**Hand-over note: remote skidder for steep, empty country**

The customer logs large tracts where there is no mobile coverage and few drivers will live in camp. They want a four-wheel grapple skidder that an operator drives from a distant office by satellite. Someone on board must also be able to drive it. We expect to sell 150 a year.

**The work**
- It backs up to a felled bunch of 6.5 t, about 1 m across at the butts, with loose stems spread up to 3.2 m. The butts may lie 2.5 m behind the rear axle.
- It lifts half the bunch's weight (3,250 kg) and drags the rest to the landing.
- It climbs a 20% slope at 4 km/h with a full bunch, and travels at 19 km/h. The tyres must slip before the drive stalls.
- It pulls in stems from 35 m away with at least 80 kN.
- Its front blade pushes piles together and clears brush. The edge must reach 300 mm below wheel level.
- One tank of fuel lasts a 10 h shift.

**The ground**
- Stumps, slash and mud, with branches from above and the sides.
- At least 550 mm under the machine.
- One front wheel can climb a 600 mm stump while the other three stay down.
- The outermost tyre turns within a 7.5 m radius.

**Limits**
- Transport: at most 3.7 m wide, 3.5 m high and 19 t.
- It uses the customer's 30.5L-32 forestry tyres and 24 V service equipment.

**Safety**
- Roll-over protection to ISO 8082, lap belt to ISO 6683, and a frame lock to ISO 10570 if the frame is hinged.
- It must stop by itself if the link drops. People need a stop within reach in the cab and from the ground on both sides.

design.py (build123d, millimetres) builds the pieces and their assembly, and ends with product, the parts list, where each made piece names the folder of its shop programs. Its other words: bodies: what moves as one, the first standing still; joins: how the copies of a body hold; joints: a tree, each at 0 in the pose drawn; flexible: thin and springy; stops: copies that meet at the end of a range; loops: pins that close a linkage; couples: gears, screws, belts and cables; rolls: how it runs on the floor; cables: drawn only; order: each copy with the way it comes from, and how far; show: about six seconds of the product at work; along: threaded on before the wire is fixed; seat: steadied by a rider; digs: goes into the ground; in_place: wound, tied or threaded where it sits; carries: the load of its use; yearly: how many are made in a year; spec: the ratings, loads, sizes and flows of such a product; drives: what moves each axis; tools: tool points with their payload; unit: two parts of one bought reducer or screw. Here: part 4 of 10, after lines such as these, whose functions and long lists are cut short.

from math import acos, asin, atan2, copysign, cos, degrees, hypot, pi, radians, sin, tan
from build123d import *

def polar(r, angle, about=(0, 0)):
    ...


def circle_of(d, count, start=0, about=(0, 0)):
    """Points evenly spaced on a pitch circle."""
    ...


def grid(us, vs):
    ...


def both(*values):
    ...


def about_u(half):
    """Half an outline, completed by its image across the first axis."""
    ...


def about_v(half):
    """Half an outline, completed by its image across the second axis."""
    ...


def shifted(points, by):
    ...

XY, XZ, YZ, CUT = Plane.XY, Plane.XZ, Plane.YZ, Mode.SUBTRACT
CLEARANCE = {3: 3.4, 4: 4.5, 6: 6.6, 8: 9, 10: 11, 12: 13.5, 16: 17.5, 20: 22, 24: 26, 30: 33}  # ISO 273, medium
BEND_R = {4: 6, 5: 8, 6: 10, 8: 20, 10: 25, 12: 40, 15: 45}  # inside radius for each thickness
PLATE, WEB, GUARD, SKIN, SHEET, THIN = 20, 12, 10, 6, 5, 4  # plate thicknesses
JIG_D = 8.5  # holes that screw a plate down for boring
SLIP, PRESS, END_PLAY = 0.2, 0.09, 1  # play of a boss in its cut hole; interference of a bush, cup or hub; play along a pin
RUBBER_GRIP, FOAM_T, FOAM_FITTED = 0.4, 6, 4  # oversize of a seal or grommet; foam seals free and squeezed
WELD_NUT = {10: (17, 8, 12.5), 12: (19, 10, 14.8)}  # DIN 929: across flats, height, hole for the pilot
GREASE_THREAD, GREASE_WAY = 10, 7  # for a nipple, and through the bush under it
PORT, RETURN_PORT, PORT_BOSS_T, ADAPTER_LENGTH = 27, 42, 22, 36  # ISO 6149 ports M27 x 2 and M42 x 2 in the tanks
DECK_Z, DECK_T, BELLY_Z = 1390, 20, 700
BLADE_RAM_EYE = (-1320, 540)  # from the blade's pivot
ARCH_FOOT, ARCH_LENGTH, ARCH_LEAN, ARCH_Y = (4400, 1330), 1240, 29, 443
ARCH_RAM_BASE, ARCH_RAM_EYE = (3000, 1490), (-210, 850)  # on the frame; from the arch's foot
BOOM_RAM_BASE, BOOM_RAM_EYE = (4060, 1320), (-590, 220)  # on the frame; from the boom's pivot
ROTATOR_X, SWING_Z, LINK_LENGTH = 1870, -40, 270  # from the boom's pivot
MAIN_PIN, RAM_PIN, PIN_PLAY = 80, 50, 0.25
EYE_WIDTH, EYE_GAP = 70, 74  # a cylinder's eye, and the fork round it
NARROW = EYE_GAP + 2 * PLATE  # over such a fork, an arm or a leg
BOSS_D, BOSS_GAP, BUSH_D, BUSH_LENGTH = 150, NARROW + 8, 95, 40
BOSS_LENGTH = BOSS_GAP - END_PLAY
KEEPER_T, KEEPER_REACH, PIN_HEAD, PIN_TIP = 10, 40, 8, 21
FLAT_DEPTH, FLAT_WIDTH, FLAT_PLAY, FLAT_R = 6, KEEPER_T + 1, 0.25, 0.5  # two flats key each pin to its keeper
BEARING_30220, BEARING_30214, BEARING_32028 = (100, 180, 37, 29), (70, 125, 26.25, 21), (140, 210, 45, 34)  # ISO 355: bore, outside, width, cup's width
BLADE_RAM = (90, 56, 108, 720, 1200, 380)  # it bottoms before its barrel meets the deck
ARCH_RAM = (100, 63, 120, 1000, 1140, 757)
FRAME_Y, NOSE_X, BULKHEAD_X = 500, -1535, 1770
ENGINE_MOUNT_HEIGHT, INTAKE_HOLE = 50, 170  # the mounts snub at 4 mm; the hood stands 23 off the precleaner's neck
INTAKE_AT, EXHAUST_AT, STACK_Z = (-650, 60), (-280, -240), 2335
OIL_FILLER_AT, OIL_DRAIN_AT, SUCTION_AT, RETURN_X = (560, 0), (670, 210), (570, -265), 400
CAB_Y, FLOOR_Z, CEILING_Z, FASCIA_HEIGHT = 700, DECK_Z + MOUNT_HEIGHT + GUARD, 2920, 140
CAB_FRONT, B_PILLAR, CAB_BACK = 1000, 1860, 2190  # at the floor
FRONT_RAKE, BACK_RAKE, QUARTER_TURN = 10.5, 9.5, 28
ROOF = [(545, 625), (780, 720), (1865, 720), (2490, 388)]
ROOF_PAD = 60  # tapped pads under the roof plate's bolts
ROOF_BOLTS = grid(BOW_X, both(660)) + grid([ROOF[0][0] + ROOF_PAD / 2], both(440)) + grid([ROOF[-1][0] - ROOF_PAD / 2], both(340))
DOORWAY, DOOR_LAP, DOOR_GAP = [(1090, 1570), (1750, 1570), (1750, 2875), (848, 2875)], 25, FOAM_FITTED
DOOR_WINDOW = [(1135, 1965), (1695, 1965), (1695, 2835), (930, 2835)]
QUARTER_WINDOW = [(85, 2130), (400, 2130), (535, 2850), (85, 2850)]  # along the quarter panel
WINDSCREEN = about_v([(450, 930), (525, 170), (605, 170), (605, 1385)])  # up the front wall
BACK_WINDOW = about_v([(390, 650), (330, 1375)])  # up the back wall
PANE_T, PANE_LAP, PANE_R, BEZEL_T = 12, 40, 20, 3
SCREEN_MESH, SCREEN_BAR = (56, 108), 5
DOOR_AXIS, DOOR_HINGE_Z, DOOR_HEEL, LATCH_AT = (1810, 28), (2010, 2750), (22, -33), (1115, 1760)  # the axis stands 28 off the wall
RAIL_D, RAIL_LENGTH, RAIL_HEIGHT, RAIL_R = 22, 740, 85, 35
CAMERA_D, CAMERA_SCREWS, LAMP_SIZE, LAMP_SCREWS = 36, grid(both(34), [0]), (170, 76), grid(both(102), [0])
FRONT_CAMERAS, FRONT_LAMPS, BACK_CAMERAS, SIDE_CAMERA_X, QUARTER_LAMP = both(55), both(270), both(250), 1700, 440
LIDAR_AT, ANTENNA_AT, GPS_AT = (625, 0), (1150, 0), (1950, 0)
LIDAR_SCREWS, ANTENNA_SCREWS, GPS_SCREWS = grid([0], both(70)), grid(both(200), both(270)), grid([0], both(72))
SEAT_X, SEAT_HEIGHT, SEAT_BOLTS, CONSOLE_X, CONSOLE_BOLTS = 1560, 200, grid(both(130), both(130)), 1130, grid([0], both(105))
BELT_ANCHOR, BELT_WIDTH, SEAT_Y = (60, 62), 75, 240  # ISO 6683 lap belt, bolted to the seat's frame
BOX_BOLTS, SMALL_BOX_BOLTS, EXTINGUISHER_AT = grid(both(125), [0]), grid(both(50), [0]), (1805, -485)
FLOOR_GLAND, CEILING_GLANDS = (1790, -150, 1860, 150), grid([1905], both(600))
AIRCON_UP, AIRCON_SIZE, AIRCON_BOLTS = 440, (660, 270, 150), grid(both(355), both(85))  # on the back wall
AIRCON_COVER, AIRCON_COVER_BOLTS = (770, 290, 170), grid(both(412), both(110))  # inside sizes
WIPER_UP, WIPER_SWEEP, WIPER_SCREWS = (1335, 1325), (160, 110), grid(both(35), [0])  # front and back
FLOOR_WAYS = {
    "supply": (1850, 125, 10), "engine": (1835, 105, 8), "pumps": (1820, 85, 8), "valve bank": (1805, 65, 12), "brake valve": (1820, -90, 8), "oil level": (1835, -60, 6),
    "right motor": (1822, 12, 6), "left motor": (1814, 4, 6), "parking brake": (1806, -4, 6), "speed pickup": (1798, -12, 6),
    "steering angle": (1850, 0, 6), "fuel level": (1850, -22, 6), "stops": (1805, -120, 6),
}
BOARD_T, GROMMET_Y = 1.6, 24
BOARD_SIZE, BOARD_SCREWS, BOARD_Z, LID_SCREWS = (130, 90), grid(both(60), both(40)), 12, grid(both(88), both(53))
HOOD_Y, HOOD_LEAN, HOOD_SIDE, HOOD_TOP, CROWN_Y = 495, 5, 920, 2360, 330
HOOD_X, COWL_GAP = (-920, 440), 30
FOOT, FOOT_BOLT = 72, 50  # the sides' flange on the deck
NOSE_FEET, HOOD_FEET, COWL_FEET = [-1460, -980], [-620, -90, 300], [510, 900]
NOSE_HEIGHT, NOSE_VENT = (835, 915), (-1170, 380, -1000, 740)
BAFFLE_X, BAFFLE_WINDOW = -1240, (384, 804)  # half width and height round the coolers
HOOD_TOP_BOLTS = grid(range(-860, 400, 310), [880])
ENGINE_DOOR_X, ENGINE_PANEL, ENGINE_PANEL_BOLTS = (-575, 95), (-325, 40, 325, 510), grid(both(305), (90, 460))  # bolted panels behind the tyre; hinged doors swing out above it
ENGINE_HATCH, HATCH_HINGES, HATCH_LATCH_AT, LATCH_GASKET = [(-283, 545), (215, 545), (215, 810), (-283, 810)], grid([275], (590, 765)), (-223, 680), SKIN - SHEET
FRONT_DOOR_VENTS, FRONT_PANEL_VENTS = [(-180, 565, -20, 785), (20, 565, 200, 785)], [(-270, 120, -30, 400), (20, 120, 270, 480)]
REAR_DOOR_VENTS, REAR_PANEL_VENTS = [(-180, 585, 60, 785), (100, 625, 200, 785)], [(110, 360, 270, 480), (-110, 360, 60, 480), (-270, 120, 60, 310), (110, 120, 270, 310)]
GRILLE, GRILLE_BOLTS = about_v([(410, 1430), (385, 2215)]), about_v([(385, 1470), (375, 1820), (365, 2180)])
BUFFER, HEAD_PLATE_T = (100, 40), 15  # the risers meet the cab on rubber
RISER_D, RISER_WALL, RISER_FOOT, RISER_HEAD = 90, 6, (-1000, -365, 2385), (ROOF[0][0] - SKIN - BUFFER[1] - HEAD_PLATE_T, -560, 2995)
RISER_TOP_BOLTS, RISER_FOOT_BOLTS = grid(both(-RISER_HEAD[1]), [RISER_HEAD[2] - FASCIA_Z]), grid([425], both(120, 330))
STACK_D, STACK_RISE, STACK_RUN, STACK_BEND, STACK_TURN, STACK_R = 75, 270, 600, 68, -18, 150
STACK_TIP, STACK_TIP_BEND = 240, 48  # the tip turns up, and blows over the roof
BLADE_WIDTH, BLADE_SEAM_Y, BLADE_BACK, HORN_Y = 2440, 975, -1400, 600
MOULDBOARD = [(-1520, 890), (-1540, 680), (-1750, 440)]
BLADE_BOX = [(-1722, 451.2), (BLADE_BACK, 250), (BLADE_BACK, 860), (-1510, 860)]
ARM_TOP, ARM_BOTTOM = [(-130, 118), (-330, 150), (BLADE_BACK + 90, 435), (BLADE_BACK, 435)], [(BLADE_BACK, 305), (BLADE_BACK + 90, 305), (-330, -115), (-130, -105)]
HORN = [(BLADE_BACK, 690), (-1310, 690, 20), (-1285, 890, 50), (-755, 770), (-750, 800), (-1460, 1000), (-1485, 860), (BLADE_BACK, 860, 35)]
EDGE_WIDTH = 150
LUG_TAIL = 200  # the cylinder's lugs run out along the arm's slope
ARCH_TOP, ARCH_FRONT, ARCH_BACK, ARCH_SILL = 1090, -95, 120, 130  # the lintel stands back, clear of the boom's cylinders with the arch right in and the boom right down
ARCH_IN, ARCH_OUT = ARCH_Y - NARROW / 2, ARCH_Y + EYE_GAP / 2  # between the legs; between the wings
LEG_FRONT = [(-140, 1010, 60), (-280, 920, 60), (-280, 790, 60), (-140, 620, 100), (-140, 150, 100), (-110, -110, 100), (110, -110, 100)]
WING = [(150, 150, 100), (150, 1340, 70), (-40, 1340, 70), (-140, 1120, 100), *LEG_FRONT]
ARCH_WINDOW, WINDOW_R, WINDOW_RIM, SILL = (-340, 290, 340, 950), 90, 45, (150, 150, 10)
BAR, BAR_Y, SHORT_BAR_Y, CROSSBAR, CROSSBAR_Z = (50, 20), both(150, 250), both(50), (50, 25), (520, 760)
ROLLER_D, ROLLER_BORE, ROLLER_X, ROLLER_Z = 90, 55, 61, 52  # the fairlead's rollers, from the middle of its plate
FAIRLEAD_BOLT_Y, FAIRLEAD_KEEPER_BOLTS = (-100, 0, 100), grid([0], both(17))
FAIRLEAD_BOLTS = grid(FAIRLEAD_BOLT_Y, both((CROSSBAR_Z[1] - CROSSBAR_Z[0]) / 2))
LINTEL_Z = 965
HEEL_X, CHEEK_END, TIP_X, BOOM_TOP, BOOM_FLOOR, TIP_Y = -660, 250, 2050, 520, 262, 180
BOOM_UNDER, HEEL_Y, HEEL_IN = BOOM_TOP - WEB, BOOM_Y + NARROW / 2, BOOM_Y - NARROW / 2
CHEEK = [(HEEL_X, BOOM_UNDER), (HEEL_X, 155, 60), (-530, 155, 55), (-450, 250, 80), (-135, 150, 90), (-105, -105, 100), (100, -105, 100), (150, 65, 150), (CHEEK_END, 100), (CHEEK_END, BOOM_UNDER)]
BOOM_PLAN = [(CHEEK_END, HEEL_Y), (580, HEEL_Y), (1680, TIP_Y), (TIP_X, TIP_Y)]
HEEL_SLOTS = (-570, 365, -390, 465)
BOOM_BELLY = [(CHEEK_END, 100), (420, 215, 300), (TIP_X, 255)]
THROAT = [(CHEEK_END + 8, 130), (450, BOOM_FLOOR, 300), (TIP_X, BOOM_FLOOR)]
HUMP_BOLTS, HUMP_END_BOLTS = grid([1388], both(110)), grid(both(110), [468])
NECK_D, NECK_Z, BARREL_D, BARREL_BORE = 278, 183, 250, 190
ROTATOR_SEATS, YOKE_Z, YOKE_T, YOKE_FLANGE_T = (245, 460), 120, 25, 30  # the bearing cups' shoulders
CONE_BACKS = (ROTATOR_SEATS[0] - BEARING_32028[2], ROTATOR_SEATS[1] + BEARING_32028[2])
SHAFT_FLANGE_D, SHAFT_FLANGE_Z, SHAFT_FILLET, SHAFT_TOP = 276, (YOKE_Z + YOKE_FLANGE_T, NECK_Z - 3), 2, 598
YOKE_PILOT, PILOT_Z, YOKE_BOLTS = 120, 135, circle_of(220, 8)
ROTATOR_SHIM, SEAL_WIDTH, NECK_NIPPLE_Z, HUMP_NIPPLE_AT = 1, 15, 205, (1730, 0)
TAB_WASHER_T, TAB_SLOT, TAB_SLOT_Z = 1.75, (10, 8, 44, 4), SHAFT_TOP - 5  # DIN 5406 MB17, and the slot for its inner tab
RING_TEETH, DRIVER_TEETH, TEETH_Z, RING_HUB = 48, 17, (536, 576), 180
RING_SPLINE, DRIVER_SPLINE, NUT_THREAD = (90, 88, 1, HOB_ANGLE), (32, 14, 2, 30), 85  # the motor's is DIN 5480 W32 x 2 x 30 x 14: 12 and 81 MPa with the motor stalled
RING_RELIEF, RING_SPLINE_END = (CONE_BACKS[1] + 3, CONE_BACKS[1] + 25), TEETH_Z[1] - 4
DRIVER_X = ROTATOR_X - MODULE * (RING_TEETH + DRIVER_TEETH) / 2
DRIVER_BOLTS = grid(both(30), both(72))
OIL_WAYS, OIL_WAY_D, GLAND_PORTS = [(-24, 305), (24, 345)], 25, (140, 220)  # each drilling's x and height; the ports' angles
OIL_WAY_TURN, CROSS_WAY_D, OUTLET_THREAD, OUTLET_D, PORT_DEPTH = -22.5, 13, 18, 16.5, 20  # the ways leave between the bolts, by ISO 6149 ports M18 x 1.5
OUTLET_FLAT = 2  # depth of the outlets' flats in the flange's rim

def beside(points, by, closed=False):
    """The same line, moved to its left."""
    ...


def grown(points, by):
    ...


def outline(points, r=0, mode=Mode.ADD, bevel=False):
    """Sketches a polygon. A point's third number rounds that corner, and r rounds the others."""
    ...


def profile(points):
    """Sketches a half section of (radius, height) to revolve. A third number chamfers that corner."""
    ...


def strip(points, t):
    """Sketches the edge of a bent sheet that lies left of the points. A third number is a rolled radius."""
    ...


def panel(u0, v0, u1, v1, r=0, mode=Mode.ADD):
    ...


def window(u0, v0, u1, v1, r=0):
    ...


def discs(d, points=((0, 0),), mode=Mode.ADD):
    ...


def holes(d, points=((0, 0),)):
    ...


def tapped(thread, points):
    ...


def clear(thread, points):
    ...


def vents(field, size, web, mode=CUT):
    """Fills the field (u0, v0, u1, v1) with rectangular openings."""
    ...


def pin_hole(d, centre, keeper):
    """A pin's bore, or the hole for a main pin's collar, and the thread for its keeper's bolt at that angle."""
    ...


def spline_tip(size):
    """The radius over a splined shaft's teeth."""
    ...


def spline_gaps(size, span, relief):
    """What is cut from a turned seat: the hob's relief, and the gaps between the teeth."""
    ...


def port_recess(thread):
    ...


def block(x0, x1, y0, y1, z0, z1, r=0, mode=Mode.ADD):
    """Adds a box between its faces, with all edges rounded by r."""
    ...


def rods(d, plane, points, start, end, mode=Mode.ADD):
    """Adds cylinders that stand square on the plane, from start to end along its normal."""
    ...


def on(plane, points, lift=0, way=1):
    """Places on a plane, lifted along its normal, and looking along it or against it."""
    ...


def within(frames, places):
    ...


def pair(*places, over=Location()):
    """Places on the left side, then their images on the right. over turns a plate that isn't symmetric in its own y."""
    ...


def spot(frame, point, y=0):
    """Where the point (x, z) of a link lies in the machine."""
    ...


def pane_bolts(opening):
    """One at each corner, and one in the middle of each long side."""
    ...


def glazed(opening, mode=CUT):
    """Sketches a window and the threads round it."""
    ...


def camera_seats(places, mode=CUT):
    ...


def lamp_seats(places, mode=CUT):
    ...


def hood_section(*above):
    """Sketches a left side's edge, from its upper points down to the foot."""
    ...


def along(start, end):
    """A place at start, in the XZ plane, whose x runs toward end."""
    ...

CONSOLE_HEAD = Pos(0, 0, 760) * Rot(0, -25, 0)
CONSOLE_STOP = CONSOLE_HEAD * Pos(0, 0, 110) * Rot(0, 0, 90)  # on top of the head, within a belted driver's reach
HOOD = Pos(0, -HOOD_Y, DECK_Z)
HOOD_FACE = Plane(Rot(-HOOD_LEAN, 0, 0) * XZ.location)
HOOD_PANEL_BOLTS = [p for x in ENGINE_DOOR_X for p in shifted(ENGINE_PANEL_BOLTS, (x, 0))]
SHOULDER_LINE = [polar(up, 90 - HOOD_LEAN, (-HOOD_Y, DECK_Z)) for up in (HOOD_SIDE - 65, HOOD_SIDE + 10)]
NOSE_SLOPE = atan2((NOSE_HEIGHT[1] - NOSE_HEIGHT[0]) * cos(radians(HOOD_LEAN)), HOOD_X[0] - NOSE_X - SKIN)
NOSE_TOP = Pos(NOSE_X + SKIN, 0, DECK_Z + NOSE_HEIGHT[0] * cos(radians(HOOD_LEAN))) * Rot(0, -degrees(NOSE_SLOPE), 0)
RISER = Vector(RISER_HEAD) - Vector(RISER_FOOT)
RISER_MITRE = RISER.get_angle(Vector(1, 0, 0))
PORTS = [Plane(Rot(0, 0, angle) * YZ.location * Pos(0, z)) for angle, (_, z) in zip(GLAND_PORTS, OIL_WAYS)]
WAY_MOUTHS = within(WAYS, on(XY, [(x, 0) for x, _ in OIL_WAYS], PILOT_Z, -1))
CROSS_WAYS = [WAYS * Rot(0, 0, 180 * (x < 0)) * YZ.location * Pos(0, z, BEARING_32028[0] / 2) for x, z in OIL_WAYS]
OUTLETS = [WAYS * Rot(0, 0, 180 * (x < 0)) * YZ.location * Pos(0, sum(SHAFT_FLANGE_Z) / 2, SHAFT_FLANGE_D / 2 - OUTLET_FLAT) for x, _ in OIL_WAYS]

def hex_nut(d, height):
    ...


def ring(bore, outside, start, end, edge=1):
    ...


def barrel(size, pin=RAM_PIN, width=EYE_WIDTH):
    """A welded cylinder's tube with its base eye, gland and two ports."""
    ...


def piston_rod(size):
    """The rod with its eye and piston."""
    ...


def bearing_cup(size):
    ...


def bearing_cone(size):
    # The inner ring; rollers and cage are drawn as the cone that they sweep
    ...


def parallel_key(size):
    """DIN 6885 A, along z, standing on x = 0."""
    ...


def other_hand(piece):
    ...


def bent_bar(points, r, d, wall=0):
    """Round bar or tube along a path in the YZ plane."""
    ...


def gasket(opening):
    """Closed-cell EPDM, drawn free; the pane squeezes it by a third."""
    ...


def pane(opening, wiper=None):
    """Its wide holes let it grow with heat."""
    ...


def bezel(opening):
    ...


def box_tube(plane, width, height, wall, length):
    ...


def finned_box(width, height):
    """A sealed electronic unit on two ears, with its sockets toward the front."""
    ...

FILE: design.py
def make_roof_front():
    with BuildPart() as part:
        with BuildSketch(XZ):
            Rectangle(2 * ROOF[0][1] + 4, FASCIA_HEIGHT)
            camera_seats(FRONT_CAMERAS)
            lamp_seats(FRONT_LAMPS)
            clear(16, RISER_TOP_BOLTS)
        extrude(amount=-SKIN)
    return part.part


def make_roof_back():
    with BuildPart() as part:
        with BuildSketch(XZ):
            Rectangle(2 * ROOF[-1][1] + 4, FASCIA_HEIGHT)
            camera_seats(BACK_CAMERAS)
            lamp_seats([0])
        extrude(amount=-SKIN)
    return part.part


def make_roof_plate():
    """Bedded in sealant. It lifts off for the wiring of sensors and lamps."""
    with BuildPart() as part:
        with BuildSketch(XY):
            outline(grown(about_u(ROOF), 12), 16)
            clear(12, ROOF_BOLTS)
            holes(22, [ANTENNA_AT, GPS_AT])
            tapped(6, shifted(ANTENNA_SCREWS, ANTENNA_AT) + shifted(GPS_SCREWS, GPS_AT))
        extrude(amount=8)
    return part.part


def make_roof_pad():
    with BuildPart() as part:
        with BuildSketch(XY):
            Rectangle(ROOF_PAD, ROOF_PAD)
            tapped(12, [(0, 0)])
        extrude(amount=PLATE)
    return part.part


def make_buffer_doubler():
    with BuildPart() as part:
        with BuildSketch(XY):
            discs(BUFFER[0])
            clear(16, [(0, 0)])
        extrude(amount=GUARD)
    return part.part


def make_cab_hinge_lug():
    with BuildPart() as part:
        with BuildSketch(XY):
            outline(about_v([(20, -20, 20), (20, DOOR_AXIS[1])]))
            holes(12.3)
        extrude(amount=GUARD / 2, both=True)
    return part.part


def make_handrail():
    return bent_bar(about_v([(RAIL_LENGTH / 2, 0), (RAIL_LENGTH / 2, RAIL_HEIGHT)]), RAIL_R, RAIL_D)


def make_gateway_box():
    with BuildPart() as part:
        block(-140, 140, -20, 20, 0, 6)
        block(-95, 95, -60, 60, 0, 55)
        block(-91, 91, -56, 56, 4, 55, mode=CUT)
        rods(12, XY, LID_SCREWS, 2, 55)
        rods(7, XY, BOARD_SCREWS, 2, BOARD_Z)
        rods(CLEARANCE[8], XY, BOX_BOLTS, 0, 6, CUT)
        rods(10, YZ, grid(both(GROMMET_Y), [BOARD_Z + 8]), -96, 96, CUT)
        rods(3, XY, BOARD_SCREWS, BOARD_Z, 3, CUT)
        rods(4, XY, LID_SCREWS, 55, 43, CUT)
    return part.part


def make_gateway_board():
    """CAN gateway, two stop relays whose contacts lie in series, and the timer that drops them when fresh commands cease."""
    with BuildPart() as part:
        with BuildSketch(XY):
            Rectangle(*BOARD_SIZE)
            holes(3.2, BOARD_SCREWS)
        extrude(amount=BOARD_T)
    return part.part


def make_screw_m3x8():
    return cap_screw(3, 8, 5.5, 2.5)


def make_gateway_lid():
    with BuildPart() as part:
        with BuildSketch(XY):
            RectangleRounded(194, 124, 3)
            clear(4, LID_SCREWS)
        extrude(amount=3)
    return part.part


def make_screw_m4x12():
    return cap_screw(4, 12, 7, 3)


def cap_screw(d, length, head, key):
    """ISO 4762."""
    with BuildPart() as part:
        rods(d, XY, [(0, 0)], -length, 0)
        rods(head, XY, [(0, 0)], 0, d)
        with BuildSketch(XY.offset(d)):
            RegularPolygon(key / 2, 6, major_radius=False)
        extrude(amount=-d / 2, mode=CUT)
    return part.part


def make_floor_grommet():
    """Its membrane closes round each lead."""
    x0, y0, x1, y1 = FLOOR_GLAND
    with BuildPart() as part:
        with BuildSketch(XY):
            RectangleRounded(x1 - x0 + RUBBER_GRIP, y1 - y0 + RUBBER_GRIP, 20)
        extrude(amount=-GUARD)
        with BuildSketch(XY):
            RectangleRounded(x1 - x0 + 12, y1 - y0 + 12, 26)
        extrude(amount=3)
        with BuildSketch(XY):
            RectangleRounded(x1 - x0 - 6, y1 - y0 - 6, 17)
        extrude(amount=-GUARD, mode=CUT)
        for x, y, d in FLOOR_WAYS.values():
            rods(d, XY, [(x - (x0 + x1) / 2, y)], 0, 3, CUT)
    return part.part


def make_computer():
    return finned_box(240, 90)


def make_machine_controller():
    return finned_box(240, 60)


def make_converter():
    return finned_box(130, 65)


def make_inertial_sensor():
    with BuildPart() as part:
        with BuildSketch(XY):
            RectangleRounded(124, 40, 8)
            clear(6, SMALL_BOX_BOLTS)
        extrude(amount=6)
        block(-35, 35, -30, 30, 0, 36, 4)
    return part.part


def make_extinguisher():
    with BuildPart() as part:
        with BuildSketch(XZ):
            outline([(0, 0), (84, 0), (84, 6), (55, 6), (55, 320, 38), (15, 320), (15, 370), (0, 370)])
        revolve(axis=Axis.Z)
        block(-70, 15, -10, 10, 360, 378)
        rods(CLEARANCE[6], XY, GPS_SCREWS, 0, 6, CUT)
    return part.part


def make_seat_base():
    """A low suspension, which leaves 1,100 from the cushion to the ceiling."""
    with BuildPart() as part:
        with BuildSketch(XY):
            RectangleRounded(310, 310, 25)
            clear(10, SEAT_BOLTS)
        extrude(amount=10)
        rods(240, XY, [(0, 0)], 5, SEAT_HEIGHT)
        for z in range(60, SEAT_HEIGHT - 30, 50):
            rods(270, XY, [(0, 0)], z, z + 25)
        rods(80.2, XY, [(0, 0)], SEAT_HEIGHT - 80, SEAT_HEIGHT, CUT)
    return part.part


def make_seat():
    with BuildPart() as part:
        rods(80, XY, [(0, 0)], -70, 10)
        block(-240, 210, -SEAT_Y, SEAT_Y, 0, 130, 40)
        with Locations(Pos(160, 0, 90) * Rot(0, 7, 0)):
            block(-55, 55, -230, 230, 0, 600, 45)
            block(-40, 40, -120, 120, 560, 760, 30)
        for y in both(275):
            block(-200, 200, y - 50, y + 50, 240, 315, 20)
            rods(36, XY, [(-150, y)], 310, 440)
        for way in (-1, 1):
            rods(12, XZ, [BELT_ANCHOR], way * SEAT_Y, way * (SEAT_Y - 26), CUT)
    return part.part


def make_seat_belt():
    """Drawn buckled: the retractor on the left, the webbing over the cushion, and the buckle on the right."""
    (x, z), half = BELT_ANCHOR, BELT_WIDTH / 2
    with BuildPart() as part:
        for way in (-1, 1):
            block(x - 20, x + 20, way * SEAT_Y, way * (SEAT_Y + THIN), z - 18, z + 60)
        block(x - half - 8, x + half + 8, -SEAT_Y - 62, -SEAT_Y - 2, z + 28, z + 98, 10)
        block(x - half - 4, x + half + 4, SEAT_Y + 2, SEAT_Y + 28, z + 28, z + 98, 6)
        block(x - half, x + half, -SEAT_Y - 15, SEAT_Y + 15, z + 69, z + 71)
        rods(CLEARANCE[12], XZ, [BELT_ANCHOR], -SEAT_Y - THIN, SEAT_Y + THIN, CUT)
    return part.part


def make_console():
    with BuildPart() as part:
        block(-70, 110, -260, 260, 0, 10)
        block(-60, 50, -75, 75, 5, 720, 20)
        with Locations(CONSOLE_HEAD):
            block(-30, 30, -150, 150, -90, 110, 12)
        with Locations(*[Pos(40, y, 62) * Rot(0, 35, 0) for y in both(195)]):
            block(-110, 95, -45, 45, -7, 7)
        rods(CLEARANCE[10], XY, CONSOLE_BOLTS, 0, 10, CUT)
        rods(6, Plane(CONSOLE_STOP), SMALL_BOX_BOLTS, 0, -12, CUT)
    return part.part


def make_stop_station():
    with BuildPart() as part:
        with BuildSketch(XY):
            RectangleRounded(124, 40, 8)
            clear(6, SMALL_BOX_BOLTS)
        extrude(amount=6)
        block(-36, 36, -36, 36, 0, 55, 5)
        rods(22.2, XY, [(0, 0)], 35, 55, CUT)
    return part.part


def make_stop_button():
    with BuildPart() as part:
        with BuildSketch(XZ):
            outline([(0, 40), (11, 40), (11, 62), (20, 62), (20, 78, 8), (0, 78)])
        revolve(axis=Axis.Z)
    return part.part


def make_stop_receiver():
    with BuildPart() as part:
        add(make_inertial_sensor())
        rods(10, XY, [(-20, 15)], 30, 160)
    return part.part


def make_air_conditioner():
    """Its gasketed back lies over the wall's vents. Fresh air comes in through a filter at each end."""
    w, h, depth = AIRCON_SIZE
    with BuildPart() as part:
        with BuildSketch(XY):
            RectangleRounded(w + 80, h - 60, 10)
            clear(8, AIRCON_BOLTS)
        extrude(amount=6)
        with BuildSketch(XY):
            RectangleRounded(w, h, 12)
        extrude(amount=depth)
        for way in (-1, 1):
            block(way * 40, way * 300, -100, 100, 0, 20, mode=CUT)
            block(way * (w / 2 - 6), way * w / 2, -100, 100, 35, depth - 15, mode=CUT)
    return part.part


def make_aircon_cover():
    """Open below, for hoses and condensate."""
    w, h, depth = AIRCON_COVER
    with BuildPart() as part:
        with BuildSketch(XZ):
            strip(about_v([(-w / 2 - 45, 0), (-w / 2, 0), (-w / 2, depth)]), THIN)
        extrude(amount=h / 2, both=True)
        with BuildSketch(YZ):
            vents((-100, 40, 100, depth - 35), (10, 90), 10, Mode.ADD)
        extrude(amount=w, both=True, mode=CUT)
        rods(CLEARANCE[8], XY, AIRCON_COVER_BOLTS, 0, THIN, CUT)
    return part.part


def make_aircon_lid():
    w, _, depth = AIRCON_COVER
    with BuildPart() as part:
        with BuildSketch(XZ):
            outline(about_v([(w / 2 + 2 * THIN, 0), (w / 2 + 2 * THIN, depth + 2 * THIN, 14)]))
        extrude(amount=-THIN)
    return part.part


def make_wiper_motor():
    """From the pane's outer face."""
    with BuildPart() as part:
        block(-55, 55, -35, 35, -PANE_T - 60, -PANE_T, 6)
        rods(16, XY, [(0, 0)], -PANE_T, 20)
        rods(8.1, XY, [(0, 0)], -30, 20, CUT)
        rods(6, XY, WIPER_SCREWS, -PANE_T - 16, -PANE_T, CUT)
    return part.part

def make_wiper_arm():
    with BuildPart() as part:
        rods(8, XY, [(0, 0)], -30, 24)
        rods(22, XY, [(0, 0)], 20, 36)
        block(-5, 5, -256, 0, 26, 32)
        block(-4, 4, -258, -242, 12, 28)
        block(-3, 3, -390, -110, 0, 16, 1)
    return part.part


def make_windscreen_gasket():
    return gasket(WINDSCREEN)


def make_back_gasket():
    return gasket(BACK_WINDOW)


def make_quarter_gasket():
    return gasket(QUARTER_WINDOW)


def make_pane_spacer():
    """The bolt clamps the bezel on it, and not on pane or foam."""
    return ring(6.4, 10, 0, FOAM_FITTED + PANE_T, 0.3)


def make_windscreen():
    return pane(WINDSCREEN, WIPER_UP[0])


def make_windscreen_bezel():
    return bezel(WINDSCREEN)


def make_back_pane():
    return pane(BACK_WINDOW, WIPER_UP[1])


def make_back_bezel():
    return bezel(BACK_WINDOW)


def make_quarter_pane():
    return pane(QUARTER_WINDOW)


def make_quarter_bezel():
    return bezel(QUARTER_WINDOW)


def make_camera():
    with BuildPart() as part:
        with BuildSketch(XY):
            SlotOverall(92, 46)
            clear(6, CAMERA_SCREWS)
        extrude(amount=6)
        rods(CAMERA_D, XY, [(0, 0)], -55, 12)
        rods(24, XY, [(0, 0)], 6, 12, CUT)
    return part.part


def make_work_lamp():
    return flush_unit(2)


def make_beacon():
    return flush_unit(3)


def flush_unit(lenses):
    with BuildPart() as part:
        with BuildSketch(XY):
            RectangleRounded(LAMP_SIZE[0] + 58, LAMP_SIZE[1] + 20, 12)
            clear(6, LAMP_SCREWS)
            vents((-85, -35, 85, 35), (160 / lenses - 8, 66), 10)
        extrude(amount=6)
        with BuildSketch(XY):
            RectangleRounded(*LAMP_SIZE, 6)
        extrude(amount=-50)
    return part.part


def make_lidar():
    with BuildPart() as part:
        with BuildSketch(XY):
            RectangleRounded(50, 166, 10)
            clear(6, LIDAR_SCREWS)
        extrude(amount=-6)
        block(-55, 55, -55, 55, -60, 0, 8)
        block(-56, -52, -42, 42, -48, -14, mode=CUT)
    return part.part


def make_satellite_antenna():
    with BuildPart() as part:
        with BuildSketch(XY):
            RectangleRounded(575, 511, 30)
        extrude(amount=32, taper=30)
        with BuildSketch(XY):
            panel(-220, -285, -180, 285, 8)
            panel(180, -285, 220, 285, 8)
            clear(6, ANTENNA_SCREWS)
        extrude(amount=6)
    return part.part


def make_gps_receiver():
    with BuildPart() as part:
        with BuildSketch(XZ):
            outline([(0, 0), (84, 0), (84, 6), (58, 6), (52, 42, 25), (0, 42)])
        revolve(axis=Axis.Z)
        rods(CLEARANCE[6], XY, GPS_SCREWS, 0, 6, CUT)
    return part.part


def make_door():
    with BuildPart() as part:
        with BuildSketch(XZ):
            outline(grown(DOORWAY, DOOR_LAP), 30)
            glazed(DOOR_WINDOW)
            holes(30.5, [LATCH_AT])
            tapped(6, circle_of(76, 2, 90, LATCH_AT))
        extrude(amount=SKIN / 2, both=True)
    return part.part


def door_lug(reach):
    """Its heel meets the wall when the door is wide open."""
    face = DOOR_AXIS[1] - DOOR_GAP - SKIN
    with BuildPart() as part:
        with BuildSketch(XY):
            outline([(-reach, face), (-reach, 0, 5), (-15, -24, 15), DOOR_HEEL, (19, face, 18)])
            holes(12.3)
        extrude(amount=WEB / 2, both=True)
    return part.part


def make_door_hinge_lug():
    return door_lug(68)


def door_foam(opening):
    """Closed-cell EPDM, drawn free; the shut door squeezes it by a third."""
    with BuildPart() as part:
        with BuildSketch(XZ):
            outline(grown(opening, 18), 40)
            outline(grown(opening, 8), 30, CUT)
        extrude(amount=FOAM_T / 2, both=True)
    return part.part


def make_door_seal():
    return door_foam(DOORWAY)


def make_door_gasket():
    return gasket(DOOR_WINDOW)


def make_door_pane():
    return pane(DOOR_WINDOW)


def make_door_screen():
    """The pane's bezel, with a guard of crossed bars."""
    (sill_x, sill), (back, _), _, (brow_x, brow) = DOOR_WINDOW
    front = lambda z: sill_x + (brow_x - sill_x) * (z - sill) / (brow - sill)
    wide, high = SCREEN_MESH
    with BuildPart() as part:
        with BuildSketch(XZ):
            outline(grown(DOOR_WINDOW, PANE_LAP), PANE_R)
            clear(6, pane_bolts(DOOR_WINDOW))
        extrude(amount=BEZEL_T / 2, both=True)
        with Locations(*[(x, 0, z) for z in range(sill + high // 2, brow, high) for x in range(back - wide // 2, int(front(z)) + wide // 2, -wide)]):
            Box(wide - SCREEN_BAR, 2 * BEZEL_T, high - SCREEN_BAR, mode=CUT)
    return part.part


def make_latch_body():
    with BuildPart() as part:
        with BuildSketch(XY):
            RectangleRounded(70, 104, 12)
            clear(6, circle_of(76, 2, 90))
        extrude(amount=6)
        rods(30, XY, [(0, 0)], -14, 14)
        rods(14.1, XY, [(0, 0)], -14, 14, CUT)
    return part.part


def make_latch_handle():
    behind = -2 * SKIN - DOOR_GAP
    with BuildPart() as part:
        rods(14, XY, [(0, 0)], behind, 20)
        block(-4.5, 4.5, -4.5, 4.5, behind - 8, behind)
        block(-14, 115, -12, 12, 14.2, 34, 5)
    return part.part


def make_latch_tongue():
    """Its ramps draw the door onto the seal; its tail is the inside handle."""
    behind = -2 * SKIN - DOOR_GAP
    with BuildPart() as part:
        with BuildSketch(YZ.offset(-72)):
            outline(shifted(about_v([(15, -8), (15, -3.5), (2, 0)]), (0, behind)))
        extrude(amount=86)
        with BuildSketch(XZ):
            outline(shifted([(-72, -3), (-65, 0), (-72, 0)], (0, behind)))
        extrude(amount=20, both=True, mode=CUT)
        block(8, 22, -10, 10, behind - 30, behind - 4)
        block(8, 115, -10, 10, behind - 40, behind - 26, 4)
        block(-4.5, 4.5, -4.5, 4.5, behind - 8, behind, mode=CUT)
    return part.part


def make_lock_nut_m12():
    with BuildPart() as part:
        add(hex_nut(12, 10.8))
        with BuildSketch(XZ):
            profile([(6, 10.8), (8.45, 10.8), (8.45, 14.4, 1.2), (6, 14.4)])
        revolve(axis=Axis.Z)
    return part.part


# ---- Hood


def make_left_cowl():
    """Its back edge follows the cab's raked front."""
    back = lambda z: CAB_FRONT - COWL_GAP - (z - FLOOR_Z) * tan(radians(FRONT_RAKE))
    with BuildPart() as part:
        with BuildSketch(YZ.offset(HOOD_X[1] + 4)):
            hood_section(*shifted([(0, HOOD_TOP + SHEET), (-CROWN_Y, HOOD_TOP + SHEET), SHOULDER_LINE[1]], (HOOD_Y, -DECK_Z)))
        extrude(amount=back(HOOD_TOP) - HOOD_X[1] - 4)
        with BuildSketch(YZ.offset(back(HOOD_TOP))):
            hood_section(polar(100, 90 - HOOD_LEAN))
        extrude(amount=back(FLOOR_Z) - back(HOOD_TOP))
        with BuildSketch(HOOD_FACE):
            outline([(back(HOOD_TOP), 100), (back(FLOOR_Z), 100), (back(HOOD_TOP), HOOD_SIDE - 30)])
        extrude(amount=-SHEET)
        rods(CLEARANCE[12], XY, grid(COWL_FEET, [FOOT_BOLT]), 0, SHEET, CUT)
        rods(150, XY, [(OIL_FILLER_AT[0], HOOD_Y)], HOOD_TOP - DECK_Z, HOOD_TOP + SHEET - DECK_Z, CUT)  # over the oil filler
    return part.part


def make_right_cowl():
    return other_hand(make_left_cowl())


def make_nose_front():
    with BuildPart() as part:
        with BuildSketch(YZ):
            outline(about_v([(HOOD_Y, DECK_Z), polar(NOSE_HEIGHT[0] - 0.8, 90 + HOOD_LEAN, (HOOD_Y, DECK_Z))]))
            outline(grown(GRILLE, -45), 20, CUT)
            holes(WELD_NUT[10][2], GRILLE_BOLTS)
        extrude(amount=SKIN)
    return part.part


def make_left_nose_side():
    front = NOSE_X + SKIN
    with BuildPart() as part:
        with BuildSketch(YZ.offset(front)):
            hood_section(polar(HOOD_SIDE, 90 - HOOD_LEAN))
        extrude(amount=HOOD_X[0] - front)
        with BuildSketch(HOOD_FACE):
            outline([(front, NOSE_HEIGHT[0]), (HOOD_X[0], NOSE_HEIGHT[1]), (HOOD_X[0], -20), (front, -20)])
            vents(NOSE_VENT, (10, 110), 10)
        extrude(amount=2 * FOOT, both=True, mode=Mode.INTERSECT)
        rods(CLEARANCE[12], XY, grid(NOSE_FEET, [FOOT_BOLT]), 0, SHEET, CUT)
    return part.part


def make_right_nose_side():
    return other_hand(make_left_nose_side())


def make_nose_top():
    front, rear = (HOOD_Y + 2 - up * sin(radians(HOOD_LEAN)) for up in NOSE_HEIGHT)
    with BuildPart() as part:
        with BuildSketch(XY):
            outline(about_u([(-14, front), (HOOD_X[0] - NOSE_X - SKIN, rear)]), 5)
            holes(WELD_NUT[12][2], RISER_FOOT_BOLTS)
        extrude(amount=8)
    return part.part


def make_cooler_baffle():
    """Closes the nose round the coolers, so that the fan draws through the grille and not from the hot bay."""
    wall = lambda up: (HOOD_Y - SHEET / cos(radians(HOOD_LEAN)) - up * tan(radians(HOOD_LEAN)), up)
    top = NOSE_TOP.position.Z - DECK_Z + (BAFFLE_X - NOSE_TOP.position.X) * tan(NOSE_SLOPE)
    with BuildPart() as part:
        with BuildSketch(YZ):
            outline(about_v([(*wall(SHEET), BEND_R[SHEET] + 2), wall(top)]))
            window(-BAFFLE_WINDOW[0], 0, *BAFFLE_WINDOW)
        extrude(amount=THIN)
    return part.part


def make_grille():
    """0.35 square metres are open."""
    with BuildPart() as part:
        with BuildSketch(YZ):
            outline(GRILLE, 20)
            vents((-345, 1480, 345, 1900), (132, 24), 6)
            vents((-345, 1930, 345, 2170), (132, 24), 6)
            clear(10, GRILLE_BOLTS)
        extrude(amount=SKIN)
    return part.part


def make_left_hood_frame():
    with BuildPart() as part:
        with BuildSketch(YZ.offset(HOOD_X[0] + 4)):
            hood_section(polar(HOOD_SIDE, 90 - HOOD_LEAN))
        extrude(amount=HOOD_X[1] - HOOD_X[0] - 4)
        with BuildSketch(HOOD_FACE):
            discs(WELD_NUT[10][2], HOOD_TOP_BOLTS + HOOD_PANEL_BOLTS)
            for x in ENGINE_DOOR_X:
                panel(x + ENGINE_PANEL[0] + 42, ENGINE_PANEL[1] + 30, x + ENGINE_PANEL[2] - 42, ENGINE_PANEL[3] - 30, 25)
                outline(shifted(ENGINE_HATCH, (x, 0)), 25)
        extrude(amount=2 * SHEET, both=True, mode=CUT)
        rods(CLEARANCE[12], XY, grid(HOOD_FEET, [FOOT_BOLT]), 0, SHEET, CUT)
    return part.part


def make_right_hood_frame():
    return other_hand(make_left_hood_frame())


def make_hood_top():
    with BuildPart() as part:
        with BuildSketch(YZ.offset(HOOD_X[0] + 4)):
            strip(about_v([*SHOULDER_LINE, (-CROWN_Y, HOOD_TOP)]), SHEET)
        extrude(amount=HOOD_X[1] - HOOD_X[0] - 4)
        with BuildSketch(XY.offset(HOOD_TOP)):
            discs(INTAKE_HOLE, [INTAKE_AT])
            discs(144, [EXHAUST_AT])
        extrude(amount=SHEET, mode=CUT)
        with Locations(*pair(*within(HOOD, on(HOOD_FACE, HOOD_TOP_BOLTS)))):
            Cylinder(CLEARANCE[10] / 2, 4 * SHEET, mode=CUT)
    return part.part


def louvres(fields):
    for field in fields:
        vents(field, (field[2] - field[0] - 10, 9), 11)


def engine_panel(fields):
    with BuildPart() as part:
        with BuildSketch(XZ):
            panel(*ENGINE_PANEL, 15)
            clear(10, ENGINE_PANEL_BOLTS)
            louvres(fields)
        extrude(amount=THIN / 2, both=True)
    return part.part


def engine_door(fields):
    """It has the cab door's hinge bolts and latch."""
    with BuildPart() as part:
        with BuildSketch(XZ):
            outline(grown(ENGINE_HATCH, DOOR_LAP), 15)
            holes(30.5, [HATCH_LATCH_AT])
            tapped(6, circle_of(76, 2, 90, HATCH_LATCH_AT))
            louvres(fields)
        extrude(amount=SKIN / 2, both=True)
    return part.part


def make_engine_door_seal():
    return door_foam(ENGINE_HATCH)


def make_hood_hinge_lug():
    """Tapered, so that branches slide off it."""
    with BuildPart() as part:
        with BuildSketch(XY):
            outline(about_v([(12, -18, 14), (22, DOOR_AXIS[1])]))
            holes(12.3)
        extrude(amount=GUARD / 2, both=True)
    return part.part


def make_engine_door_lug():
    return door_lug(60)


def make_latch_gasket():
    with BuildPart() as part:
        with BuildSketch(XY):
            RectangleRounded(70, 104, 12)
            holes(30.5)
            clear(6, circle_of(76, 2, 90))
        extrude(amount=-LATCH_GASKET)
    return part.part


def make_front_engine_panel():
    return engine_panel(FRONT_PANEL_VENTS)


def make_rear_engine_panel():
    return engine_panel(REAR_PANEL_VENTS)


def make_front_engine_door():
    return engine_door(FRONT_DOOR_VENTS)


def make_rear_engine_door():
    return engine_door(REAR_DOOR_VENTS)


def make_precleaner():
    with BuildPart() as part:
        with BuildSketch(XZ):
            outline([(55, 0), (62, 0), (62, 25), (125, 25), (125, 95), (140, 95), (140, 120, 12), (0, 128), (0, 80), (50, 80), (50, 35), (55, 35)])
        revolve(axis=Axis.Z)
    return part.part


def make_exhaust_flange():
    with BuildPart() as part:
        with BuildSketch(XY):
            discs(140)
            holes(STACK_D - 6)
            clear(10, circle_of(116, 2, 90))
        extrude(amount=SKIN)
    return part.part


def make_exhaust_pipe():
    knee = polar(STACK_RUN, 90 - STACK_BEND, (0, STACK_RISE))
    return bent_bar([(0, 0), (0, STACK_RISE), knee, polar(STACK_TIP, 90 - STACK_BEND + STACK_TIP_BEND, knee)], STACK_R, STACK_D, 3)


def make_riser_foot():
    heel = spot(NOSE_TOP, (385, 8))
    corner = (RISER_FOOT[0], heel.Z + (RISER_FOOT[0] - heel.X) * tan(NOSE_SLOPE))
    with BuildPart() as part:
        with BuildSketch(XZ):
            strip([(heel.X, heel.Z), corner, (RISER_FOOT[0], RISER_FOOT[2] + 58)], GUARD)
        extrude(amount=840 / 2, both=True)
        with BuildSketch(YZ.offset(RISER_FOOT[0])):
            outline(about_v([(255, corner[1] + 62, 20), (320, RISER_FOOT[2] + 70)]))
        extrude(amount=-GUARD, mode=CUT)
        with Locations(*within(NOSE_TOP, on(XY, RISER_FOOT_BOLTS))):
            Cylinder(CLEARANCE[12] / 2, 5 * GUARD, mode=CUT)
    return part.part


def make_limb_riser():
    with BuildPart() as part:
        with BuildSketch(XY):
            discs(RISER_D)
            holes(RISER_D - 2 * RISER_WALL)
        extrude(amount=(RISER.length + RISER_D) / 2, both=True)
        Box(RISER.length, 2 * RISER_D, RISER.X, rotation=(0, RISER_MITRE, 0), mode=Mode.INTERSECT)
    return part.part


def make_riser_head_plate():
    with BuildPart() as part:
        with BuildSketch(XY):
            RectangleRounded(130, 124, 12)
            tapped(16, [(0, 0)])
        extrude(amount=-HEAD_PLATE_T)
    return part.part


def make_riser_buffer():
    d, height = BUFFER
    with BuildPart() as part:
        rods(d, XY, [(0, 0)], -height, 0)
        fillet(part.edges().filter_by(GeomType.CIRCLE), 2)
        rods(16, XY, [(0, 0)], -height - 20, -height)
        rods(16, XY, [(0, 0)], -16, 0, CUT)
    return part.part


# ---- Blade


def make_mouldboard():
    with BuildPart() as part:
        with BuildSketch(XZ):
            strip(MOULDBOARD, WEB)
        extrude(amount=(BLADE_WIDTH - 2 * WEB) / 2, both=True)
    return part.part


def make_blade_diaphragm():
    # Backs the box behind a lug and the arm's side
    top, knee, toe = (Vector(p) for p in beside(MOULDBOARD, WEB))
    upper, lower = knee + (top - knee) * 0.6, knee + (toe - knee) * 0.8
    with BuildPart() as part:
        with BuildSketch(XZ):
            outline([(BLADE_BACK - GUARD, 320), (BLADE_BACK - GUARD, upper.Y), (upper.X, upper.Y), (knee.X, knee.Y, BEND_R[WEB] + WEB), (lower.X, lower.Y)])
        extrude(amount=WEB / 2, both=True)
    return part.part


def make_blade_box():
    with BuildPart() as part:
        with BuildSketch(XZ):
            strip(BLADE_BOX, GUARD)
        extrude(amount=(BLADE_WIDTH - 2 * WEB) / 2, both=True)
    return part.part


def make_blade_end_plate():
    with BuildPart() as part:
        with BuildSketch(XZ):
            outline([*beside(MOULDBOARD, -20), (BLADE_BACK + 10, 225), (BLADE_BACK + 10, 890)], 10)
            holes(14, [(-1450, 400)])
        extrude(amount=WEB / 2, both=True)
    return part.part


def make_cutting_edge():
    with BuildPart() as part:
        with BuildSketch(XY):
            panel(-30, WEB - BLADE_WIDTH / 2, EDGE_WIDTH - 30, BLADE_WIDTH / 2 - WEB)
        extrude(amount=PLATE)
    return part.part


def make_blade_rib():
    toe = spot(along(MOULDBOARD[2], MOULDBOARD[1]), (EDGE_WIDTH - 20, 0))
    face = [MOULDBOARD[0], (*MOULDBOARD[1], BEND_R[WEB]), (toe.X, toe.Z)]
    with BuildPart() as part:
        with BuildSketch(XZ):
            outline(face + beside(face, -22)[::-1])
        extrude(amount=PLATE / 2, both=True)
    return part.part


def make_push_arm_side():
    with BuildPart() as part:
        with BuildSketch(XZ):
            outline([(100, -100, 95), (100, 100, 95), *ARM_TOP[1:], *ARM_BOTTOM[:-1]])
            holes(BOSS_D + SLIP)
        extrude(amount=WEB / 2, both=True)
    return part.part


def make_push_arm_top():
    with BuildPart() as part:
        with BuildSketch(XZ):
            strip(shifted(ARM_TOP, (0, -10)), GUARD)
        extrude(amount=(NARROW - 2 * WEB) / 2, both=True)
    return part.part


def make_push_arm_bottom():
    with BuildPart() as part:
        with BuildSketch(XZ):
            strip(shifted(ARM_BOTTOM, (0, 12)), GUARD)
        extrude(amount=(NARROW - 2 * WEB) / 2, both=True)
    return part.part


def make_blade_cylinder_lug():
    """Stands on the arm's side, and is the knee between arm and blade."""
    x, z = BLADE_RAM_EYE
    toe, tip = (spot(along(ARM_TOP[2], ARM_TOP[1]), (LUG_TAIL, up)) for up in (0, GUARD))
    with BuildPart() as part:
        with BuildSketch(XZ):
            outline([ARM_TOP[3], ARM_TOP[2], (toe.X, toe.Z), (tip.X, tip.Z), (x + 55, z - 80, 100), (x + 55, z + 70, 50), (BLADE_BACK, z + 130)])
            pin_hole(RAM_PIN, BLADE_RAM_EYE, 105)
        extrude(amount=PLATE / 2, both=True)
    return part.part


def make_blade_horn():
    with BuildPart() as part:
        with BuildSketch(XZ):
            outline(HORN)
        extrude(amount=PLATE / 2, both=True)
    return part.part


def make_log_deflector():
    with BuildPart() as part:
        with BuildSketch(XY):
            outline(about_u([(-10, 65, 10), (745, 40, 20)]))
        extrude(amount=PLATE)
    return part.part


def make_blade_barrel():
    return barrel(BLADE_RAM)


def make_blade_rod():
    return piston_rod(BLADE_RAM)


# ---- Arch


def make_arch_face():
    with BuildPart() as part:
        with BuildSketch(YZ):
            panel(-ARCH_OUT, ARCH_SILL, ARCH_OUT, ARCH_TOP)
            window(*ARCH_WINDOW, WINDOW_R)
        extrude(amount=PLATE)
    return part.part


def make_arch_sill():
    return box_tube(XZ, *SILL, 2 * ARCH_IN)


def guard_bar(start, end):
    with BuildPart() as part:
        with BuildSketch(XY):
            Rectangle(*BAR)
        extrude(amount=end - start)
    return part.part


def make_arch_bar():
    return guard_bar(ARCH_SILL + SILL[1], LINTEL_Z)


def make_lower_arch_bar():
    return guard_bar(ARCH_SILL + SILL[1], CROSSBAR_Z[0] + CROSSBAR[1] / 2)


def make_upper_arch_bar():
    return guard_bar(CROSSBAR_Z[1] - CROSSBAR[1] / 2, LINTEL_Z)


def make_arch_window_rim():
    u0, v0, u1, v1 = ARCH_WINDOW
    with BuildPart() as part:
        with BuildSketch(YZ):
            panel(u0 - WINDOW_RIM, v0 - WINDOW_RIM, u1 + WINDOW_RIM, v1 + WINDOW_RIM, WINDOW_R + WINDOW_RIM)
            window(*ARCH_WINDOW, WINDOW_R)
        extrude(amount=WEB)
    return part.part


def make_arch_crossbar():
    with BuildPart() as part:
        with BuildSketch(XZ):
            Rectangle(*CROSSBAR)
        extrude(amount=ARCH_IN, both=True)
        rods(12, YZ, grid(FAIRLEAD_BOLT_Y, [0]), -CROSSBAR[0] / 2, 32 - CROSSBAR[0] / 2, CUT)
    return part.part


def make_arch_lintel():
    with BuildPart() as part:
        with BuildSketch(XZ):
            strip([(ARCH_FRONT + 10, ARCH_TOP), (ARCH_FRONT + 10, LINTEL_Z), (ARCH_BACK, LINTEL_Z)], GUARD)
        extrude(amount=ARCH_IN, both=True)
    return part.part


def make_arch_leg_plate():
    with BuildPart() as part:
        with BuildSketch(XZ):
            outline([(ARCH_BACK, ARCH_SILL - 20), (ARCH_BACK, ARCH_TOP), (LEG_FRONT[0][0], ARCH_TOP), *LEG_FRONT])
            holes(BOSS_D + SLIP)
            holes(RAM_PIN, [ARCH_RAM_EYE])
        extrude(amount=PLATE / 2, both=True)
    return part.part


def make_arch_leg_front():
    with BuildPart() as part:
        with BuildSketch(YZ):
            panel(-EYE_GAP / 2, ARCH_SILL, EYE_GAP / 2, ARCH_TOP)
        extrude(amount=WEB)
    return part.part


def make_arch_top_plate():
    with BuildPart() as part:
        with BuildSketch(XY):
            panel(ARCH_FRONT, -ARCH_OUT, ARCH_BACK + PLATE, ARCH_OUT)
        extrude(amount=PLATE)
    return part.part


def make_boom_pivot_lug():
    foot = ARCH_TOP + PLATE - ARCH_LENGTH
    with BuildPart() as part:
        with BuildSketch(XZ):
            outline([(122, foot), *about_v([(95, 100, 95)]), (ARCH_FRONT, foot)])
            pin_hole(MAIN_PIN, (0, 0), 0)
        extrude(amount=PLATE / 2, both=True)
    return part.part


def make_arch_wing():
    with BuildPart() as part:
        with BuildSketch(XZ):
            outline(WING)
            holes(BOSS_D + SLIP)
            pin_hole(RAM_PIN, ARCH_RAM_EYE, 0)
        extrude(amount=PLATE / 2, both=True)
    return part.part


def make_fairlead_plate():
    with BuildPart() as part:
        with BuildSketch(XY):
            RectangleRounded(240, 280, 20)
            RectangleRounded(110, 110, 20, mode=CUT)
            clear(12, FAIRLEAD_BOLTS)
        extrude(amount=-PLATE)
    return part.part


def make_fairlead_lug():
    """The rear pair fits between the crossbars, which take the rope's downward pull."""
    half = (CROSSBAR_Z[1] - CROSSBAR_Z[0] - CROSSBAR[1] - END_PLAY) / 2
    with BuildPart() as part:
        with BuildSketch(XZ):
            outline(about_v([(half, 0), (half, ROLLER_Z + 46, 45)]))
            holes(RAM_PIN, grid(both(ROLLER_X), [ROLLER_Z]))
            tapped(12, shifted(FAIRLEAD_KEEPER_BOLTS, (0, ROLLER_Z)))
        extrude(amount=PLATE / 2, both=True)
    return part.part


def make_fairlead_roller():
    return ring(ROLLER_BORE, ROLLER_D, -BOSS_LENGTH / 2, BOSS_LENGTH / 2)


def make_roller_bush():
    return ring(RAM_PIN - 0.1, ROLLER_BORE + PRESS, -RAM_PIN, 0, 0.5)


def make_fairlead_keeper():
    """Lies against a flat on each of two pins."""
    with BuildPart() as part:
        with BuildSketch(XY):
            RectangleRounded(2 * (ROLLER_X - RAM_PIN / 2 + FLAT_DEPTH - FLAT_PLAY), 70, 5)
            clear(12, FAIRLEAD_KEEPER_BOLTS)
        extrude(amount=KEEPER_T)
    return part.part


def make_arch_barrel():
    return barrel(ARCH_RAM)


def make_arch_rod():
    return piston_rod(ARCH_RAM)


# ---- Boom and rotator


def make_boom_top_plate():
    with BuildPart() as part:
        with BuildSketch(XY):
            outline(about_u([(x, y + 8) for x, y in [(HEEL_X - 10, HEEL_Y), *BOOM_PLAN[1:]]]))
            holes(BARREL_D + SLIP, [(ROTATOR_X, 0)])
            holes(110 + SLIP, [(DRIVER_X, 0)])
            tapped(12, HUMP_BOLTS + shifted(DRIVER_BOLTS, (DRIVER_X, 0)))
        extrude(amount=WEB)
    return part.part


def make_boom_cheek():
    """Its throat clears the arch's top plate at every end of the cylinders' strokes."""
    with BuildPart() as part:
        with BuildSketch(XZ):
            outline(CHEEK)
            holes(BOSS_D + SLIP)
            pin_hole(RAM_PIN, BOOM_RAM_EYE, 80)
            vents(HEEL_SLOTS, (26, 100), 22)
        extrude(amount=PLATE / 2, both=True)
    return part.part


def make_boom_heel_plate():
    with BuildPart() as part:
        with BuildSketch(XZ):
            strip([(HEEL_X + 15, BOOM_UNDER), (HEEL_X + 15, 275), (CHEEK_END, 275)], GUARD)
        extrude(amount=HEEL_IN, both=True)
        with BuildSketch(XY.offset(275)):
            panel(-380, -110, -60, 110, 40)
        extrude(amount=GUARD, mode=CUT)
    return part.part


def make_left_boom_side():
    with BuildPart() as part:
        with BuildSketch(XY):
            strip([(x, -y) for x, y in BOOM_PLAN], WEB)
        extrude(amount=BOOM_UNDER)
        with BuildSketch(XZ):
            outline([*BOOM_BELLY, (TIP_X, 0), (CHEEK_END, 0)])
        extrude(amount=2 * HEEL_Y, mode=CUT)
    return part.part


def make_right_boom_side():
    return other_hand(make_left_boom_side())


def make_boom_bottom_plate():
    with BuildPart() as part:
        with BuildSketch(XZ):
            strip(THROAT, WEB)
        extrude(amount=HEEL_Y, both=True)
        with BuildSketch(XY):
            outline(about_u(beside(BOOM_PLAN, -WEB - 0.2)))
            holes(BARREL_D + SLIP, [(ROTATOR_X, 0)])
            window(1250, -90, 1560, 90, 60)
        extrude(amount=BOOM_TOP, mode=Mode.INTERSECT)
    return part.part


def make_rotator_housing():
    """Its seats are bored in line after it is welded in. Grease enters between a seal and a cup, and purges through both bearings."""
    seat = (BEARING_32028[1] - PRESS) / 2
    with BuildPart() as part:
        with BuildSketch(XZ):
            profile([(seat, NECK_Z, 1), (NECK_D / 2, NECK_Z, 3), (NECK_D / 2, BOOM_FLOOR), (BARREL_D / 2, BOOM_FLOOR), (BARREL_D / 2, BOOM_TOP, 1), (seat, BOOM_TOP, 1), (seat, ROTATOR_SEATS[1]), (BARREL_BORE / 2, ROTATOR_SEATS[1]), (BARREL_BORE / 2, ROTATOR_SEATS[0]), (seat, ROTATOR_SEATS[0])])
        revolve(axis=Axis.Z)
        rods(JIG_D, XY, circle_of(BARREL_D + 11, 4, 45), NECK_Z, BOOM_FLOOR, CUT)
        rods(GREASE_THREAD, YZ, [(0, NECK_NIPPLE_Z)], -NECK_D, 0, CUT)
        for port in PORTS:
            rods(23, port, [(0, 0)], 0, BARREL_D, CUT)
    return part.part


def make_boom_end_plate():
    with BuildPart() as part:
        with BuildSketch(YZ):
            panel(-TIP_Y - 8, 248, TIP_Y + 8, BOOM_TOP, 6)
            tapped(12, HUMP_END_BOLTS)
        extrude(amount=WEB)
    return part.part


def turned_rotator_shaft():
    seat, pilot, rim, step = BEARING_32028[0] / 2 - 0.01, YOKE_PILOT / 2 - 0.03, SHAFT_FLANGE_D / 2, CONE_BACKS[1] - ROTATOR_SHIM
    (under, over), tip = SHAFT_FLANGE_Z, spline_tip(RING_SPLINE)
    with BuildPart() as part:
        with BuildSketch(XZ) as section:
            profile([
                (0, PILOT_Z), (pilot, PILOT_Z, 1), (pilot, under), (rim, under, 1), (rim, over, 1), (RING_HUB / 2, over), (RING_HUB / 2, CONE_BACKS[0], 2), (seat, CONE_BACKS[0]), (seat, step, 1),
                (tip, step), (tip, RING_SPLINE_END, 1), (NUT_THREAD / 2, RING_SPLINE_END), (NUT_THREAD / 2, SHAFT_TOP, 1.5), (0, SHAFT_TOP),
            ])
            fillet(section.vertices().sort_by_distance((seat, CONE_BACKS[0]))[0], SHAFT_FILLET)
            window(NUT_THREAD / 2 - 2, RING_SPLINE_END, seat, TEETH_Z[1] + 1)
        revolve(axis=Axis.Z)
    return part.part

def make_rotator_shaft():
    """Quenched and tempered, and nowhere welded: the yoke is bolted under its flange. The full pull of 186 kN bends it with 170 MPa."""
    rim = SHAFT_FLANGE_D / 2 - OUTLET_FLAT
    with BuildPart() as part:
        add(turned_rotator_shaft())
        add(spline_gaps(RING_SPLINE, (RING_RELIEF[1], RING_SPLINE_END), RING_RELIEF), mode=CUT)
        rods(20, XY, YOKE_BOLTS, *SHAFT_FLANGE_Z, CUT)
        with Locations((NUT_THREAD / 2 - TAB_SLOT[3], 0, TAB_SLOT_Z)):
            add(parallel_key(TAB_SLOT), mode=CUT)
        for (x, z), mouth, cross, outlet in zip(OIL_WAYS, WAY_MOUTHS, CROSS_WAYS, OUTLETS):
            rods(OIL_WAY_D, Plane(mouth), [(0, 0)], PILOT_Z - z - 10, 0, CUT)
            rods(PORT, Plane(mouth), [(0, 0)], -PORT_DEPTH, 0, CUT)
            rods(CROSS_WAY_D, Plane(cross), [(0, 0)], abs(x) - BEARING_32028[0] / 2, 1, CUT)
            rods(OUTLET_D, Plane(outlet), [(0, 0)], abs(x) - rim, 1, CUT)
            rods(OUTLET_THREAD, Plane(outlet), [(0, 0)], -PORT_DEPTH, 1, CUT)
            with Locations(mouth):
                add(port_recess(PORT), mode=CUT)
            with Locations(outlet):
                block(-40, 40, -20, 20, 0, 2 * OUTLET_FLAT, mode=CUT)
                add(port_recess(OUTLET_THREAD), mode=CUT)
    return part.part


def make_outlet_elbow():
    with BuildPart() as part:
        rods(OUTLET_THREAD, XY, [(0, 0)], -14, 0)
        with BuildSketch(XY):
            RegularPolygon(12, 6, major_radius=False)
        extrude(amount=8)
        block(-10, 10, -10, 10, 6, 36, 2)
        rods(19, XZ, [(0, 24)], 0, 36)
        rods(11, XY, [(0, 0)], -14, 30, CUT)
        rods(10, XZ, [(0, 24)], 0, 36, CUT)
    return part.part


def make_bearing_cup_32028():
    return bearing_cup(BEARING_32028)


def make_bearing_cone_32028():
    return bearing_cone(BEARING_32028)
